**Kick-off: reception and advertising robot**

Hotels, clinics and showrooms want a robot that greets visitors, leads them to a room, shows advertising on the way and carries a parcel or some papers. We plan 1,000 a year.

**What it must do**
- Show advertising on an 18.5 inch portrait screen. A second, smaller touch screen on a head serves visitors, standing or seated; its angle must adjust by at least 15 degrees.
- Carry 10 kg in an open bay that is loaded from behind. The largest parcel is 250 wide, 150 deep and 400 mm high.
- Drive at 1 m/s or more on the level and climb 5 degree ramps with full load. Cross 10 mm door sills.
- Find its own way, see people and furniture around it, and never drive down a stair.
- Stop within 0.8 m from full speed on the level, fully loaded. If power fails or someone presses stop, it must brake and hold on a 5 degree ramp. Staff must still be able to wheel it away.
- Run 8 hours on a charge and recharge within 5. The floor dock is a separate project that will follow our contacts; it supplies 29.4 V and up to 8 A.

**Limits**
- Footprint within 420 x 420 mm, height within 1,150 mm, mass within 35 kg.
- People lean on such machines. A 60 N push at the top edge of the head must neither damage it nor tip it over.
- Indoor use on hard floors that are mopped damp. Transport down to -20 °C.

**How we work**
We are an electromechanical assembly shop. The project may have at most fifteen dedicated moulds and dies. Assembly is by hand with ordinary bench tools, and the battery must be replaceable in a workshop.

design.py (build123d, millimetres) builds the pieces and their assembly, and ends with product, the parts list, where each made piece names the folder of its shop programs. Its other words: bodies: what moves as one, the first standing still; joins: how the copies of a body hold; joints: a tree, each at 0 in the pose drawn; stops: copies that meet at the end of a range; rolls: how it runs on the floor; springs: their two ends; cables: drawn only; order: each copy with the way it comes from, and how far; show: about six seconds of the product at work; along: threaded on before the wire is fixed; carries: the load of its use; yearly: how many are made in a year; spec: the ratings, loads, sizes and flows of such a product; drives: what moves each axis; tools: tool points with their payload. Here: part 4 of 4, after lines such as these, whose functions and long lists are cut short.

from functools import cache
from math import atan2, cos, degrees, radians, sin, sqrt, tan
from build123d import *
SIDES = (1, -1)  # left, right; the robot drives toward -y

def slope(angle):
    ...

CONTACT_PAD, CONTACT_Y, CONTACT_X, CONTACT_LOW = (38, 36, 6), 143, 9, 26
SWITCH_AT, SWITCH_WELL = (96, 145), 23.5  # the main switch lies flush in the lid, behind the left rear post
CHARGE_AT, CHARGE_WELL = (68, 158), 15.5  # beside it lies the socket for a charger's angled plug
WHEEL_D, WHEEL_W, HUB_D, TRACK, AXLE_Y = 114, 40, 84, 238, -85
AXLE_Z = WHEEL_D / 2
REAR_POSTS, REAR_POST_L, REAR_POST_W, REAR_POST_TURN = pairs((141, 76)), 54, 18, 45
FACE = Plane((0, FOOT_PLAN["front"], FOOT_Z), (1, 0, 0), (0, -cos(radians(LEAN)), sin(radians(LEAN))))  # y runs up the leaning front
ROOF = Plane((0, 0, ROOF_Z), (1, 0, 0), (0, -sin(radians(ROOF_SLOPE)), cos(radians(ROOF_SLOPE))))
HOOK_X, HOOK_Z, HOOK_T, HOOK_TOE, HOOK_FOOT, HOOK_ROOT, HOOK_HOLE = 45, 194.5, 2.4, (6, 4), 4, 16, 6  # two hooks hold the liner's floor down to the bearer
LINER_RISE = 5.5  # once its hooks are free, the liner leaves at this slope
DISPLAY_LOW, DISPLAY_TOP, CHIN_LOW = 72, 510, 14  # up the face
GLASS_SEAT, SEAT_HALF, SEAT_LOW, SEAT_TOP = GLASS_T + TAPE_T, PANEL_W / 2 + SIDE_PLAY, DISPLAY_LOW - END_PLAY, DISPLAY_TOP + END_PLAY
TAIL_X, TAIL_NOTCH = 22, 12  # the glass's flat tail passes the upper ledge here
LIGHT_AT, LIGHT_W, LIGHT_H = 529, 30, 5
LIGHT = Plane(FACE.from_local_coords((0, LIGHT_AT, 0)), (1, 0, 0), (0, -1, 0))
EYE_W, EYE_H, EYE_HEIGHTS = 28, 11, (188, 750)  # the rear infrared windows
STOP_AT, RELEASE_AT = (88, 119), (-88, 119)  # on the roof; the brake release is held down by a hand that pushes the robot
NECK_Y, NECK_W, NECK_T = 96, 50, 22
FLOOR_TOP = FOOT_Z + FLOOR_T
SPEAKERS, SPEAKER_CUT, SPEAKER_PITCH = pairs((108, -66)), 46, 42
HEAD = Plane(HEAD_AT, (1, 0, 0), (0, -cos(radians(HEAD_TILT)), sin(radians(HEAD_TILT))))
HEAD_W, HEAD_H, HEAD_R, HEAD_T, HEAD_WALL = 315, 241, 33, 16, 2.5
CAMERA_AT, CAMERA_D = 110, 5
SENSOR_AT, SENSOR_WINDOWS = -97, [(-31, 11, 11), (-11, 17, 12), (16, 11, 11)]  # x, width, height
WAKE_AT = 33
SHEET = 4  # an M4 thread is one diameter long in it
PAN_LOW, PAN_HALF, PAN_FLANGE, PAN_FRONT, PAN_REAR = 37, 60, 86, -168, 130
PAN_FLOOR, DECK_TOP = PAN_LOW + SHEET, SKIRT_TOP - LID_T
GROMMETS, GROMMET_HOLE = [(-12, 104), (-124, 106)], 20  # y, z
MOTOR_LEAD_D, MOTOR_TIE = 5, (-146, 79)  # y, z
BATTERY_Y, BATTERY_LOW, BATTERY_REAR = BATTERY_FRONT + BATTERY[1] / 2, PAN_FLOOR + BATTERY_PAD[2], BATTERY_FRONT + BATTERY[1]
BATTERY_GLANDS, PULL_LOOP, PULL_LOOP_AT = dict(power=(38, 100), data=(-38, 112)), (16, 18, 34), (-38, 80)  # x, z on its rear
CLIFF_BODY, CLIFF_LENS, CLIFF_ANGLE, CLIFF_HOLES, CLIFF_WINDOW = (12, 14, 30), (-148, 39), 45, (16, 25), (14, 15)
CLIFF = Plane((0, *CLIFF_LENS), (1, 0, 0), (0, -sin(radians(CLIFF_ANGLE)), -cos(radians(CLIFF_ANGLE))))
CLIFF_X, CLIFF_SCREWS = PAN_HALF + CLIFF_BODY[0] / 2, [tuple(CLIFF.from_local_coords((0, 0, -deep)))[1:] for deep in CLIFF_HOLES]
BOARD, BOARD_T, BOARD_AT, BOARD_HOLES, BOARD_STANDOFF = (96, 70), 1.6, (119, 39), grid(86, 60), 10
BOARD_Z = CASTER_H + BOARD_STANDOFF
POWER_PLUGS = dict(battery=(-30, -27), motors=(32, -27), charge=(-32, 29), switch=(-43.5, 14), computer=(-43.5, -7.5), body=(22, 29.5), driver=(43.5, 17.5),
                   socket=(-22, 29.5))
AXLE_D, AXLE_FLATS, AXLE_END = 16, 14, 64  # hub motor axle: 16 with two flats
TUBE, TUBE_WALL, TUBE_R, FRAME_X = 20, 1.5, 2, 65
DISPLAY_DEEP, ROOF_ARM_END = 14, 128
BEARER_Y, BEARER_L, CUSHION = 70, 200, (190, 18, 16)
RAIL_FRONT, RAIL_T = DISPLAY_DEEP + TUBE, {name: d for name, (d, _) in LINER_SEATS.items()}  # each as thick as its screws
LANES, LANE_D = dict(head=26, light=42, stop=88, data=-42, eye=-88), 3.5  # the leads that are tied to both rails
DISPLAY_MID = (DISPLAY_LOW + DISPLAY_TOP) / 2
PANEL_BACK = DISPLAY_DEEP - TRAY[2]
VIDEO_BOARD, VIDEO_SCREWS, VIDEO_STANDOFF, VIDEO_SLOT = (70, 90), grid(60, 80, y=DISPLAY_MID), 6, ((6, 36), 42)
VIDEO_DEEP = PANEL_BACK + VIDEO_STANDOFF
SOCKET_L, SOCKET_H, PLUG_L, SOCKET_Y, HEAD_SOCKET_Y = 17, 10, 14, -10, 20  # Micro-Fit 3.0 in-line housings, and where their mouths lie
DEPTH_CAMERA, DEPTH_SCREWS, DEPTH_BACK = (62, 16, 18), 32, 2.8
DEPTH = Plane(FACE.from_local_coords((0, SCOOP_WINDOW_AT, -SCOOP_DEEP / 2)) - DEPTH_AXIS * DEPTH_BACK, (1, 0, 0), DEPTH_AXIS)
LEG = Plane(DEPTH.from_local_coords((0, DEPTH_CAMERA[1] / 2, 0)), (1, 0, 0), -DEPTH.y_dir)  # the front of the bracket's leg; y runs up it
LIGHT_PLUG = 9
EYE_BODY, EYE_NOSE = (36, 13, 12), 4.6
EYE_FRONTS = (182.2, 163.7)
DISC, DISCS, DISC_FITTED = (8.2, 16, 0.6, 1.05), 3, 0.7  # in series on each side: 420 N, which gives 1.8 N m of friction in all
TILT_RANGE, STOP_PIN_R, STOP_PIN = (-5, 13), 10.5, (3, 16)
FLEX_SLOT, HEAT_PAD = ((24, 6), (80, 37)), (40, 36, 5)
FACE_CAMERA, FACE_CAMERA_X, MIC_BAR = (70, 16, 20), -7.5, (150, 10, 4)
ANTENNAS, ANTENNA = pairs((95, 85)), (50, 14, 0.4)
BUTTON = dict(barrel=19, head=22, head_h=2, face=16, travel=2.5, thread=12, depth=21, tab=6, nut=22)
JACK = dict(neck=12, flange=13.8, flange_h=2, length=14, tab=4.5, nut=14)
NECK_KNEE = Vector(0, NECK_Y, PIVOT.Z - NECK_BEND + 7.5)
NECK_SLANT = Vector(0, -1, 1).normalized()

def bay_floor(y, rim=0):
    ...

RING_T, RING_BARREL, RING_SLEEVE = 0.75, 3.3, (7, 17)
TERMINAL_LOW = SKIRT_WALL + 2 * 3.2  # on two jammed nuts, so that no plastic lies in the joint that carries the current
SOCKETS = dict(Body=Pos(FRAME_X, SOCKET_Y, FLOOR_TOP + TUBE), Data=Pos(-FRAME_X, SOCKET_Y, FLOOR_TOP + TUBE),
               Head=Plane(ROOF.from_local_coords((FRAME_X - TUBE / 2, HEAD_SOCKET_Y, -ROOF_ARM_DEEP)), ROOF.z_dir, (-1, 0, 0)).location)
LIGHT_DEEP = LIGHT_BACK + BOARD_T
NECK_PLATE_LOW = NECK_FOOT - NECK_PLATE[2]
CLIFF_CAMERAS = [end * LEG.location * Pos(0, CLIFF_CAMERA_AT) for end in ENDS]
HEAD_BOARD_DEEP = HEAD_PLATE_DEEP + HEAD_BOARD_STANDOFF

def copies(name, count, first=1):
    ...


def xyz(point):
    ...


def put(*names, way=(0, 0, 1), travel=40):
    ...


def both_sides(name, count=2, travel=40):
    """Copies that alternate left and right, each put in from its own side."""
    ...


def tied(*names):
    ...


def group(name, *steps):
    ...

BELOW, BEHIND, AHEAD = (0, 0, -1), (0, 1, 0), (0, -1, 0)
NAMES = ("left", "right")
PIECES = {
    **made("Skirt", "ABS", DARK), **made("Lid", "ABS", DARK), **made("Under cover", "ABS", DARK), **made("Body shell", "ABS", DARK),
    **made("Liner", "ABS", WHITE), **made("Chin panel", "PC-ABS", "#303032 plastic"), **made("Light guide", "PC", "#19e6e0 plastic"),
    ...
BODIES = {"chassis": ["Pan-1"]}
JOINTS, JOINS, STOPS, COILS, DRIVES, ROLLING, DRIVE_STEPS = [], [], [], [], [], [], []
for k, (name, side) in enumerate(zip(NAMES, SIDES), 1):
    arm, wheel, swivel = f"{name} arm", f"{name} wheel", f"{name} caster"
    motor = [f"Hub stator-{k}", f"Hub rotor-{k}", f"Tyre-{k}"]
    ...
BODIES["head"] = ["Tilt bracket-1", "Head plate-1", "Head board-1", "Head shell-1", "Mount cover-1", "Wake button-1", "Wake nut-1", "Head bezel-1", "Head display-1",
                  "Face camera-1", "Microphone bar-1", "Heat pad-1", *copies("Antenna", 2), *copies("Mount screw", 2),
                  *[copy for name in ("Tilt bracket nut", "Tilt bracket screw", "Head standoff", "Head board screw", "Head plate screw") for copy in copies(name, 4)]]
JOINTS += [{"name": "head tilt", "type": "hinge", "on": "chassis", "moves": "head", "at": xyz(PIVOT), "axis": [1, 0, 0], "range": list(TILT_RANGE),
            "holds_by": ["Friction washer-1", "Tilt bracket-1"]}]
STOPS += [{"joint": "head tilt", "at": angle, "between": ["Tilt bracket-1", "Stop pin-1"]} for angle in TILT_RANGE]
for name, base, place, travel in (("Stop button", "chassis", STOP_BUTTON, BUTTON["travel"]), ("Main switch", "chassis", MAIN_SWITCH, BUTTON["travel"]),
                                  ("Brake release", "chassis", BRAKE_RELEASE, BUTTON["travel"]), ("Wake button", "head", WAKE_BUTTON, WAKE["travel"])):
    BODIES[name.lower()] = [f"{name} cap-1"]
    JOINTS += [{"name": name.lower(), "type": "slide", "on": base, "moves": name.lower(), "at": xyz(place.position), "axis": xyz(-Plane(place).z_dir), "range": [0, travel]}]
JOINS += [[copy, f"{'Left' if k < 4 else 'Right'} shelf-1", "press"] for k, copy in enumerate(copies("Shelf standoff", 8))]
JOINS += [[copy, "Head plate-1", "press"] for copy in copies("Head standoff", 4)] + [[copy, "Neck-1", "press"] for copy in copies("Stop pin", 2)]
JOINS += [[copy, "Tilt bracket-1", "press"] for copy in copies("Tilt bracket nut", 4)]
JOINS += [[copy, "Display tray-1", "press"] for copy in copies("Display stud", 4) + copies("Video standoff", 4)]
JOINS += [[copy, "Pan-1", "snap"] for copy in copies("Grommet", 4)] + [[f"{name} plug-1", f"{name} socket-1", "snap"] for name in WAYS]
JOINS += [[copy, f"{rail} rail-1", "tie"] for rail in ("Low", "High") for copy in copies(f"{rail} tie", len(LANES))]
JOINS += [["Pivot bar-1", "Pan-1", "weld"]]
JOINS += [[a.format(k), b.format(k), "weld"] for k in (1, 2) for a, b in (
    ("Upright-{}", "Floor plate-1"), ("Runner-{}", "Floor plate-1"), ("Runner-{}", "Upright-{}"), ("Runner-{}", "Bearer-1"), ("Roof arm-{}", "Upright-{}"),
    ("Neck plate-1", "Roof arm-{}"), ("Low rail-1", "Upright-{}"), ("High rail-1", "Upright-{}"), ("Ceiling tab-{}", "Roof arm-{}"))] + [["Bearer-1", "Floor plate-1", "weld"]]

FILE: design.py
# Adhesive or tape holds these; the bezel's tape pulls out for service.
JOINS += [[copy, base, "glue"] for base, stuck in (
    ("Liner-1", copies("Liner magnet", 2) + ["Bay mat-1"]), ("Bay mat-1", ["Mat edge-1"]), ("Head plate-1", ["Heat pad-1"]), ("Display tray-1", ["Display-1"]),
    ("Runner-1", ["Body socket-1"]), ("Runner-2", ["Data socket-1"]), ("Roof arm-1", ["Head socket-1"]),
    ("Battery-1", copies("Battery pad", 2) + copies("End pad", 2)), ("Pan-1", copies("Battery cushion", 2)), ("Deck-1", copies("Battery cushion", 2, 3)), ("Bearer-1", ["Bay cushion-1"]),
    ("Body shell-1", ["Chin panel-1", "Glass tape-1", "Light guide-1", *copies("Infrared sensor", 2)]), ("Chin panel-1", ["Glass tape-1"]),
    ("Head shell-1", ["Head bezel-1", *copies("Antenna", 2)]), ("Head bezel-1", ["Head display-1", "Face camera-1", "Microphone bar-1"])) for copy in stuck]

FRONT, BACK, GAZE, NAPE, REAR_GAZE = FACE.z_dir, -FACE.z_dir, HEAD.z_dir, -HEAD.z_dir, Plane(CLIFF_CAMERAS[1]).z_dir
# The base is built and wired on a stand, open at its sides until the skirt goes on last; its two leads to the body stand out of the rear posts.
ORDER = [
    group("pan", put("Pan-1"), put("Pivot bar-1", way=(1, 0, 0), travel=130)), put("@pan"),
    put("Battery cushion-1", way=(-1, 0, 0)), put("Battery cushion-2", way=(1, 0, 0)), *both_sides("Grommet", 4), put("Motor driver-1", travel=110), put(copies("Driver screw", 4)), *both_sides("Cliff sensor"), *both_sides("Cliff screw", 4),
    *DRIVE_STEPS,
    *[step for k, (name, side) in enumerate(zip(NAMES, SIDES), 1) for step in (
        group(f"{name} shelf", put(f"{name.title()} shelf-1"), put(copies("Shelf standoff", 4, 4 * k - 3), way=BELOW),
              put(f"Caster stem-{k}", f"Caster hood-{k}", f"Caster left wheel-{k}", f"Caster right wheel-{k}", way=BELOW), put(f"Caster nut-{k}")),
        put(f"@{name} shelf", way=(side, 0, 0), travel=120))],

    *both_sides("Shelf screw", 6), put("Power board-1", travel=20), put("Computer-1", "Computer fan-1", travel=20), put(copies("Board screw", 8), travel=70),
    put(copies("Spring", 2), travel=70),
    group("deck", put("Deck-1"), put(copies("Front post", 2), copies("Rear post", 2)), put(copies("Post foot screw", 6), way=BELOW),
          put(copies("Spring guide", 2), way=BELOW), put(copies("Guide screw", 2)), *[put(f"Buffer stud-{k}", f"Buffer-{k}", way=BELOW) for k in (1, 2)],
          put("Main switch-1", "Main switch cap-1"), put("Charge socket-1"), put("Button nut-1", "Socket nut-1", way=BELOW),
          put(copies("Battery cushion", 2, 3), way=BELOW),
          group("scanner", put("Lidar bridge-1"), put("Lidar-1"), put(copies("Lidar screw", 4), way=BELOW)),
          put(copies("Bridge spacer", 4), way=BELOW), put("@scanner", way=BELOW, travel=70), put(copies("Bridge screw", 4), way=BELOW)),
    put("@deck", travel=100), put(copies("Deck screw", 6)), put("Lid-1", travel=50), put(copies("Lid screw", 6)),
    group("frame", put("Floor plate-1"), put(copies("Upright", 2)), put(copies("Runner", 2), way=BEHIND), put("Bearer-1"), put(copies("Roof arm", 2)),
          put("Neck plate-1"), put("Low rail-1", "High rail-1", way=BACK), *both_sides("Ceiling tab"), put("Bay cushion-1"), put("Body socket-1", "Data socket-1"), put("Head socket-1", way=(-1, 0, 0)),
          put(copies("Speaker", 2)), put(copies("Speaker screw", 8)),
          group("front cameras", put("Camera bracket-1"), put("Depth camera-1", "Cliff camera-1", way=LEG.z_dir), put(copies("Camera screw", 2), copies("Cliff camera screw", 2), way=-LEG.z_dir)),
          group("rear camera", put("Rear bracket-1"), put("Cliff camera-2", way=REAR_GAZE), put(copies("Cliff camera screw", 2, 3), way=-REAR_GAZE)),
          put("@front cameras"), put("@rear camera"), put(copies("Bracket screw", 4)), put("Under cover-1", way=BELOW), put(copies("Under screw", 8), way=BELOW)),
    put("@frame"), put(copies("Post top screw", 6)), put("Body plug-1", "Data plug-1", way=BEHIND, travel=15),
    group("display", put("Display tray-1"), put(copies("Display stud", 4), copies("Video standoff", 4), way=FRONT), put("Display-1", way=FRONT),
          put("Video board-1", way=BACK), put(copies("Video screw", 4), way=BACK)),
    put("@display", way=FRONT), put(copies("Display nut", 4), way=BACK),
    group("shell", put("Body shell-1"), put("Light guide-1", way=BEHIND), put("Light board-1", way=BEHIND), put(copies("Light screw", 2), way=BEHIND),
          put(copies("Infrared sensor", 2), way=AHEAD, travel=20), put("Stop button-1", "Stop button cap-1", way=ROOF.z_dir), put("Brake release-1", "Brake release cap-1", way=ROOF.z_dir), put(copies("Button nut", 2, 2), way=-ROOF.z_dir)),
    put("@shell", travel=600), put(copies("Shell screw", 2), copies("Rear shell screw", 2)), put(copies("Roof screw", 2), way=BELOW),
    put("Chin panel-1", way=FRONT), put("Touch glass-1", "Glass tape-1", way=FRONT),
    group("head", put("Neck-1"), put(copies("Friction washer", 2)), group("tilt bracket", put("Tilt bracket-1"), put(copies("Tilt bracket nut", 4), way=NAPE)),
          put("@tilt bracket", way=GAZE), *both_sides("Stop pin"), *[put(copy, way=(SIDES[k % 2], 0, 0)) for k, copy in enumerate(copies("Disc spring", 2 * DISCS))], *both_sides("Tilt screw"),
          group("head shell", put("Head shell-1"), put("Wake button-1", "Wake button cap-1", way=NAPE), put("Wake nut-1", copies("Antenna", 2), way=GAZE),
                group("head plate", put("Head plate-1"), put(copies("Head standoff", 4), way=GAZE), put("Heat pad-1", way=NAPE), put("Head board-1", way=NAPE),
                      put(copies("Head board screw", 4), way=NAPE)),
                put("@head plate", way=GAZE), put(copies("Head plate screw", 4), way=GAZE)),
          put("@head shell", way=GAZE), put(copies("Tilt bracket screw", 4), way=GAZE), put("Mount cover-1", way=NAPE), put(copies("Mount screw", 2), way=GAZE),
          group("head front", put("Head bezel-1"), put("Head display-1", "Face camera-1", "Microphone bar-1", way=NAPE)), put("@head front", way=GAZE)),
    put("@head"), put(copies("Neck screw", 2), way=BELOW), {"put": ["Head plug-1"], "path": [xyz(ROOF.y_dir * PLUG_L), [0, 0, -60], [0, 200, 0]]},
    tied(*copies("Low tie", len(LANES)), *copies("High tie", len(LANES))), group("liner", put("Liner-1"), put("Bay mat-1"), put("Mat edge-1"), put(copies("Liner magnet", 2), way=ROOF.z_dir, travel=20)),
    {"put": ["@liner"], "path": [[0, HOOK_TOE[0] + 1, 0], xyz((0, 320, 320 * slope(LINER_RISE)))]}, put(copies("Low liner screw", 2), copies("High liner screw", 2), way=BACK),
    put(copies("Ceiling screw", 2), way=-ROOF.z_dir),
    group("battery", put("Battery-1"), put(copies("Battery pad", 2), way=BELOW), put("End pad-1", way=BEHIND), put("End pad-2", way=AHEAD)),
    put("@battery", way=BEHIND, travel=190), put("Battery strap-1", way=BEHIND, travel=50), put(copies("Strap washer", 2), way=BELOW), put(copies("Strap screw", 2), way=BELOW),
    group("skirt", put("Skirt-1"), put(copies("Charging contact", 2), way=BELOW), put(copies("Contact nut", 2)), put(copies("Contact nut", 2, 3)),
          *[put(f"Ring terminal-{k}", f"Terminal sleeve-{k}") for k in (1, 2)], put(copies("Terminal nut", 2))),
    put("@skirt", way=BELOW, travel=150), put(copies("Skirt screw", 6), way=BELOW), put("Nose skid-1", way=BELOW), put(copies("Skid screw", 2), way=BELOW),
]


def lead(d, *corners, finish="black rubber"):
    """A cable along straights, bent to 3.3 diameters at each corner; a body's name holds for the corners that follow it."""
    body, points = "chassis", []
    for corner in corners:
        if isinstance(corner, str):
            body = corner
        else:
            points.append((body, Vector(corner)))
    ways = [(b - a).normalized() for (_, a), (_, b) in zip(points, points[1:])]
    through = [(*points[0], ways[0])]
    for (body, corner), before, after in zip(points[1:], ways, ways[1:]):
        reach = 3.3 * d * slope(before.get_angle(after) / 2)
        through += [(body, corner - before * reach, before), (body, corner + after * reach, after)]
    return {"d": d, "finish": finish, "through": [[body, xyz(at), xyz(way)] for body, at, way in through + [(*points[-1], ways[-1])]]}


def plug(name, *heights):
    """A plug on the power board, and points plumb over it."""
    return [Vector(*BOARD_AT, z) + POWER_PLUGS[name] for z in (BOARD_Z + BOARD_T, *heights)]


def tab(at, side, drop):
    """A tab of a button in the deck, and a point plumb under it."""
    return [Vector(*at, DECK_TOP - BUTTON["depth"] - BUTTON["tab"] - z) + (side * BUTTON["barrel"] / 4, 0, 0) for z in (0, drop)]


def port(y, height, x=-79):
    """The same for the computer's row of sockets."""
    return [Vector(x, y, z) for z in (BOARD_Z + BOARD_T + 10, height)]


def mate(name, across, *along, high=SOCKET_H / 2):
    """Points in line with an in-line connector, measured from its mouth."""
    return [(SOCKETS[name] * Pos(across, y, high)).position for y in along]


def riser(name, low):
    """Up through a rear post, and past the bearer's end to a plug."""
    x, y = REAR_POSTS[name == "Data"]
    return [(x, y, low), (x, y, FLOOR_TOP + TUBE + SOCKET_H / 2), *mate(name, 0, 36, PLUG_L / 2)]


def tail(name, across, reach=10, high=SOCKET_H / 2):
    """Out of the back of a socket."""
    return mate(name, across, -SOCKET_L, -SOCKET_L - reach, high=high)


def cliff(side):
    """From a cliff sensor's back, through the front grommet and along the pan's wall."""
    y, z = GROMMETS[1]
    back = [CLIFF.from_local_coords((side * CLIFF_X, 0, -CLIFF_BODY[2] - reach)) for reach in (0, 5)]
    return [*back, (side * 72, y, z), (side * 46, y, z), (side * 48, y + 24, z + 8)]


def camera_back(end):
    """Down between a bracket's feet, into a cliff camera."""
    return [(CLIFF_CAMERAS[end] * Pos(0, 0, -reach)).position for reach in (36, 0)]


def face(x, up_face, deep=20):
    return FACE.from_local_coords((x, up_face, -deep))


def lane(name, low=45, high=445):
    """Up the fronts of both rails."""
    return [face(LANES[name], up_face, RAIL_FRONT - LANE_D / 2) for up_face in (low, high)]


def roof(x, y, deep=25):
    return ROOF.from_local_coords((x, y, -deep))


def head(x, y, deep):
    return HEAD.from_local_coords((x, y, -deep))


def knee(x, deep=25):
    return face(x, (ROOF.to_local_coords(face(x, 0)).Z + deep) / -FACE.y_dir.dot(ROOF.z_dir))


def neck(x, y, reach, socket):
    """Up the neck and into the head board's side; x and y place the lead in the bore."""
    turn = NECK_KNEE + (x, y, y * slope(22.5))
    return [(x, NECK_Y + y, NECK_PLATE_LOW - 9), turn, turn + NECK_SLANT * reach, "head", head(24, *socket), head(47, *socket)]


VIDEO_LOW, VIDEO_HIGH = DISPLAY_MID - VIDEO_BOARD[1] / 2, DISPLAY_MID + VIDEO_BOARD[1] / 2
EYE_BACKS = [y - EYE_NOSE - EYE_BODY[2] for y in EYE_FRONTS]
MOTOR_LEAD_X, TERMINAL_X, TERMINAL_Z = PAN_HALF - SHEET - MOTOR_LEAD_D / 2, CONTACT_X + RING_SLEEVE[1], CONTACT_LOW + TERMINAL_LOW + RING_BARREL / 2
SOCKET_DEEP, VIDEO_LEAD_DEEP = HEAD_BOARD_DEEP + BOARD_T + 2, VIDEO_DEEP + BOARD_T + 4
POWER_GLAND, DATA_GLAND = (Vector(x, BATTERY_REAR + 2, z) for x, z in BATTERY_GLANDS.values())

# Rails, all from the battery (25.2 V, 29.4 V when full, 30 A) by way of the power board's 20 A fuse; no two plugs on that board are alike:
#   motors 24 V, 16 A peak: relay on the power board -> servo driver -> each hub motor's lead (three phases, brake, Hall sensors, encoder)
#   stop, 24 V 0.4 A: main switch -> the stop button's first contact -> the relay's coil, and through the driver's two brake outputs the brakes' coils.
#     Stop, switching off, a cut lead or a flat battery thus opens the relay and lets the springs close both brakes: 0.4 m from 1.2 m/s, 0.5 m loaded, and it holds on 8 degrees.
#     The second contact goes to the driver's stop input and to the computer, which stays on; a driver that still answers then betrays a welded relay, and the robot won't start
#   brake release, 24 V 0.35 A, through a 1 A fuse of its own ahead of the main one: its two changeover contacts put both brakes' coils straight on the battery, and open the relay's coil.
#     So while it is held down, the robot can be wheeled when stopped, switched off or with a blown fuse, and can't drive; let go, it brakes. With a flat battery, a charger in the socket feeds it
#   24 V, 3.8 A at most, through a 5 A fuse and the main switch: stop circuit; status light; display driver board -> panel and touch glass (flat cables) and two speakers; both converters
#   12 V 1.3 A, first converter: head board -> head display (flat cable), face camera, microphone bar, wake button, antennas
#   12 V 1.6 A, second converter: computer and its fan, whose 5 V ports feed lidar, depth camera, two cliff sensors, and on one RS-485 bus two infrared sensors and two cliff cameras
#   data: CAN from the computer to the driver and to the battery's gauge (charge, current, temperature), Ethernet to the head board, USB-C from there to the display driver board
#   charge 29.4 V 8 A: the two contacts, or 2 A from the socket -> an ideal diode (a MOSFET and its controller) on the power board -> battery; a divider ahead of it tells the computer that it is docked
# Base, body and head each have a harness of their own, and meet at the three in-line connectors. The head's two leads are threaded up the neck by their small ends
# (a 1.25 mm plug of 9 x 4.5, and USB-C of 12.4 x 6.5) before the head is closed.
CABLES = [
    lead(5, POWER_GLAND, POWER_GLAND + (0, 17, 0), POWER_GLAND + (34, 17, 0), (68, 50, POWER_GLAND.Z), *plug("battery", POWER_GLAND.Z)[::-1], finish="red rubber"),
    lead(3, DATA_GLAND, DATA_GLAND + (0, 12, 0), DATA_GLAND + (-37, 12, 0), *port(60, DATA_GLAND.Z, -75)[::-1]),
    lead(5, *plug("motors", 112), (100, 14, 112), (74, -12, 101), (12, -12, 101), (0, -18, 73), (0, -45, 73), finish="red rubber"),
    lead(2.5, *plug("driver", 120), (96, 30, 121), (76, -15.5, 107), (20, -17, 107), (20, -22, 73), (20, -45, 73)),
    *[lead(MOTOR_LEAD_D, f"{name} arm", (side * AXLE_END, AXLE_Y, AXLE_Z), (side * 44, AXLE_Y, AXLE_Z), "chassis",
           *[(side * x, MOTOR_TIE[0], z) for x, z in ((MOTOR_LEAD_X, AXLE_Z), (MOTOR_LEAD_X, 104), (14, 104), (14, 77))])
      for name, side in zip(NAMES, SIDES)],
    lead(3.5, *plug("computer", 88), (78, 4, 88), (74, -9, 107), (56, -9, 107), (0, -9, 116), (-56, -9, 107), (-75, -9, 107), *port(42, 107, -75)[::-1]),
    lead(3, (-15, -45, 73), (-15, -24, 73), (-15, -10, 100), (-80, -10, 100), *port(22, 100, -80)[::-1]),
    lead(3, (-10, -29, 120), (-10, -16, 120), (-40, -13, 109.5), (-84, -13, 109.5), *port(32, 109.5, -84)[::-1]),
    lead(2.5, *cliff(1), (48, -21, 114), (-30, -21, 112), (-46, -17, 105.5), (-81, -17, 105.5), *port(52, 116, -81)[::-1]),
    lead(2.5, *cliff(-1), (-48, -34, 114), (-44, -15, 101.5), (-84, -15, 101.5), *port(20, 96, -85)[::-1]),
    *[lead(2.5, (side * TERMINAL_X, CONTACT_Y, TERMINAL_Z), (side * 48, CONTACT_Y, TERMINAL_Z), (side * 56, 160, 54 - 3 * side),  # a loop lets the skirt down
           (-70 - 2 * side, 160, 60 - 6 * side), (-70 - 2 * side, 160, 84 + 2 * side), (80 + 2 * side, 160, 84 + 2 * side),
           *[at + (2 * side, 0, 0) for at in plug("charge", 90)[::-1]], finish=finish) for side, finish in zip(SIDES, ("black rubber", "red rubber"))],
    *[lead(2, *tab(SWITCH_AT, side, 8), (84 + 2 * side, 80, 106), *[at + (0, -4 * side, 0) for at in plug("switch", 108)[::-1]]) for side in SIDES],
    *[lead(2, *[(CHARGE_AT[0] + side * JACK["neck"] / 4, CHARGE_AT[1], DECK_TOP - JACK["length"] - JACK["tab"] - drop) for drop in (0, 8)], (90 + 1.5 * side, 120, 112),
           *[at + (1.25 * side, 0, 0) for at in plug("socket", 104)[::-1]], finish=finish) for side, finish in zip(SIDES, ("black rubber", "red rubber"))],
    lead(6, *plug("body"), *riser("Body", 108)),
    lead(6, port(68, 112, -141)[0], *riser("Data", 112)),
    lead(3.5, *tail("Body", -6), (30, -60, 207), face(10, 45, 40), face(10, 120, VIDEO_LEAD_DEEP), face(10, VIDEO_LOW, VIDEO_LEAD_DEEP)),
    lead(LANE_D, *tail("Body", -2, 14), (40, -80, 207), *lane("head"), knee(LANES["head"]), *tail("Head", -2.5, 20)[::-1]),
    lead(LANE_D, *tail("Body", 2, 18), (48, -90, 207), *lane("light"), face(LANES["light"], 470, 22), face(18, 495, 22),
         *[LIGHT.from_local_coords((LIGHT_PLUG, 0, -deep)) for deep in (34, LIGHT_DEEP)]),
    lead(LANE_D, *tail("Body", 6), (76, -90, 212), *lane("stop", 50), knee(88),
         roof(STOP_AT[0] + BUTTON["barrel"] / 4, STOP_AT[1] - 30, 24), roof(STOP_AT[0] + BUTTON["barrel"] / 4, STOP_AT[1] - 1.3, 24)),
    # From the stop button to the brake release, behind the roof arms.
    lead(3, *[roof(side * (STOP_AT[0] - BUTTON["barrel"] / 4), STOP_AT[1] + back, 24) for side, back in ((1, 1.3), (1, 20), (-1, 20), (-1, 1.3))]),
    lead(3.5, *tail("Data", 2, 14), (-28, -70, 207), DEPTH.from_local_coords((-28, 30, -9)), DEPTH.from_local_coords((-28, DEPTH_CAMERA[1] / 2, -9))),
    lead(LANE_D, *tail("Data", -2, 18), (-48, -90, 207), *lane("data"), knee(LANES["data"], 20), *tail("Head", 2.5, 30)[::-1]),
    lead(LANE_D, *tail("Data", -6), (-76, -90, 212), *lane("eye", 50), knee(-88),
         roof(-107, 60, 22), roof(-107, 137, 19), (-8, 134, EYE_HEIGHTS[1]), (-8, EYE_BACKS[1], EYE_HEIGHTS[1])),
    lead(2.5, *tail("Data", 7, 9), (-40, -36, 200), (-40, 10, 190), (-40, 40, 203), (-80, 45, 202), (-108, 52, 190),
         *[(x, y, EYE_HEIGHTS[0]) for x, y in ((-108, 90), (-60, 153), (-8, 153), (-8, EYE_BACKS[0]))]),
    lead(2, *tail("Data", 5, 22, 8), (-44, -62, 196), (0, -76, 196), *camera_back(0)),
    lead(2, *[(x, y, EYE_HEIGHTS[0]) for x, y in ((8, EYE_BACKS[0]), (8, 153), (34, 153), (34, 101))], *camera_back(1)),
    lead(4.5, *mate("Head", 0, PLUG_L / 2, 22), *neck(2.6, 1.5, 47, (8, SOCKET_DEEP + 5.5))),
    lead(4, face(0, VIDEO_HIGH, VIDEO_LEAD_DEEP), face(0, LIGHT_AT - 60, VIDEO_LEAD_DEEP), face(0, LIGHT_AT - 20, 30), knee(0, 35), *neck(-2.4, -2, 54, (12, SOCKET_DEEP + 1))),
    lead(0.5, *[face(x, DISPLAY_MID, deep) for x, deep in ((11, VIDEO_LEAD_DEEP - 2), (VIDEO_SLOT[1], VIDEO_LEAD_DEEP - 2), (VIDEO_SLOT[1], PANEL_BACK))], finish="white plastic"),
    lead(0.5, face(TAIL_X, DISPLAY_TOP - 1, GLASS_SEAT), face(TAIL_X, DISPLAY_TOP - 1, DISPLAY_DEEP + 2), face(TAIL_X, VIDEO_HIGH + 30, DISPLAY_DEEP + 2),
         *[face(16, VIDEO_HIGH + reach, VIDEO_LEAD_DEEP) for reach in (10, 0)], finish="white plastic"),
    *[lead(2.5, face(-8 + 4 * side, VIDEO_LOW, VIDEO_LEAD_DEEP), face(-8 + 4 * side, 120, VIDEO_LEAD_DEEP), (-8 + 4 * side, -100, 232), (side * 30, y, 222), (side * 62, y, 220),
           (side * 80, y, 216), (side * 82, y, 203.5), (x - side * 18, y, 203.5)) for side, (x, y) in zip(SIDES, SPEAKERS)],
    lead(0.5, "head", head(84, 30, SOCKET_DEEP), head(84, FLEX_SLOT[1][1], SOCKET_DEEP), head(84, FLEX_SLOT[1][1], 7), finish="white plastic"),
    lead(3, "head", head(68, -30, SOCKET_DEEP), head(68, -42, SOCKET_DEEP), head(48, -58, 20), head(48, SENSOR_AT, 16), head(FACE_CAMERA_X + FACE_CAMERA[0] / 2, SENSOR_AT, 16)),
    lead(2, "head", head(70, 30, SOCKET_DEEP), head(70, 43, SOCKET_DEEP), head(70, 52, 10.2), head(56, 92, 10.2), head(56, 100, 4), head(56, CAMERA_AT - 3, 4)),
    lead(2, "head", head(64, 30, SOCKET_DEEP), head(64, 38, SOCKET_DEEP), head(20, WAKE_AT, 25.5), head(2.25, WAKE_AT, 25.5)),
    *[lead(1.2, "head", head(94 + 2 * side, 30, SOCKET_DEEP), head(94 + 2 * side, 44, SOCKET_DEEP), head(94 + 2 * side, 53, 12), head(94 + 2 * side, 64, 12.6),
           head(x + 2, y - 16, 12.6), head(x + 2, y - 5, 12.6)) for side, (x, y) in zip(SIDES, ANTENNAS)],
]

BAY_MIDDLE = xyz((0, BEARER_Y, bay_floor(BEARER_Y)))

product = {
    "name": "Reception and advertising robot",
    "yearly": 1000,
    "pieces": PIECES,
    "bodies": BODIES,
    "joins": JOINS,
    "joints": JOINTS,
    "stops": STOPS,
    "springs": COILS,
    "drives": DRIVES,
    "rolls": {"along": list(AHEAD), "wheels": ROLLING},  # it also steers, by the difference of its wheels' speeds
    "tools": [{"on": "Liner-1", "at": BAY_MIDDLE, "payload_kg": 10}],
    "carries": [{"on": ["Liner-1"], "newtons": 100, "at": BAY_MIDDLE}],
    "cables": CABLES,
    "order": ORDER,
    "show": [{"light": True, "seconds": 0.5}, {"move": {"roll": -200}, "seconds": 1}, {"move": {"roll": -100, "left caster": 180, "right caster": -180}, "seconds": 0.8},
             {"move": {"roll": 600}, "seconds": 2}, {"move": {"head tilt": TILT_RANGE[1]}, "seconds": 0.8}, {"move": {"head tilt": TILT_RANGE[0]}, "seconds": 0.8},
             {"move": {"head tilt": 0}, "seconds": 0.5}],
    "spec": {"size": [374, 368, 1003], "grams": 30000, "volts": 24, "watts": 190, "run_hours": 8,
             "loads": [{"on": "Liner-1", "newtons": 100, "way": list(BELOW), "at": BAY_MIDDLE},
                       {"on": "Head shell-1", "newtons": 60, "way": xyz(NAPE), "at": xyz(HEAD.from_local_coords((0, HEAD_H / 2 - 1, 0)))}]},
}
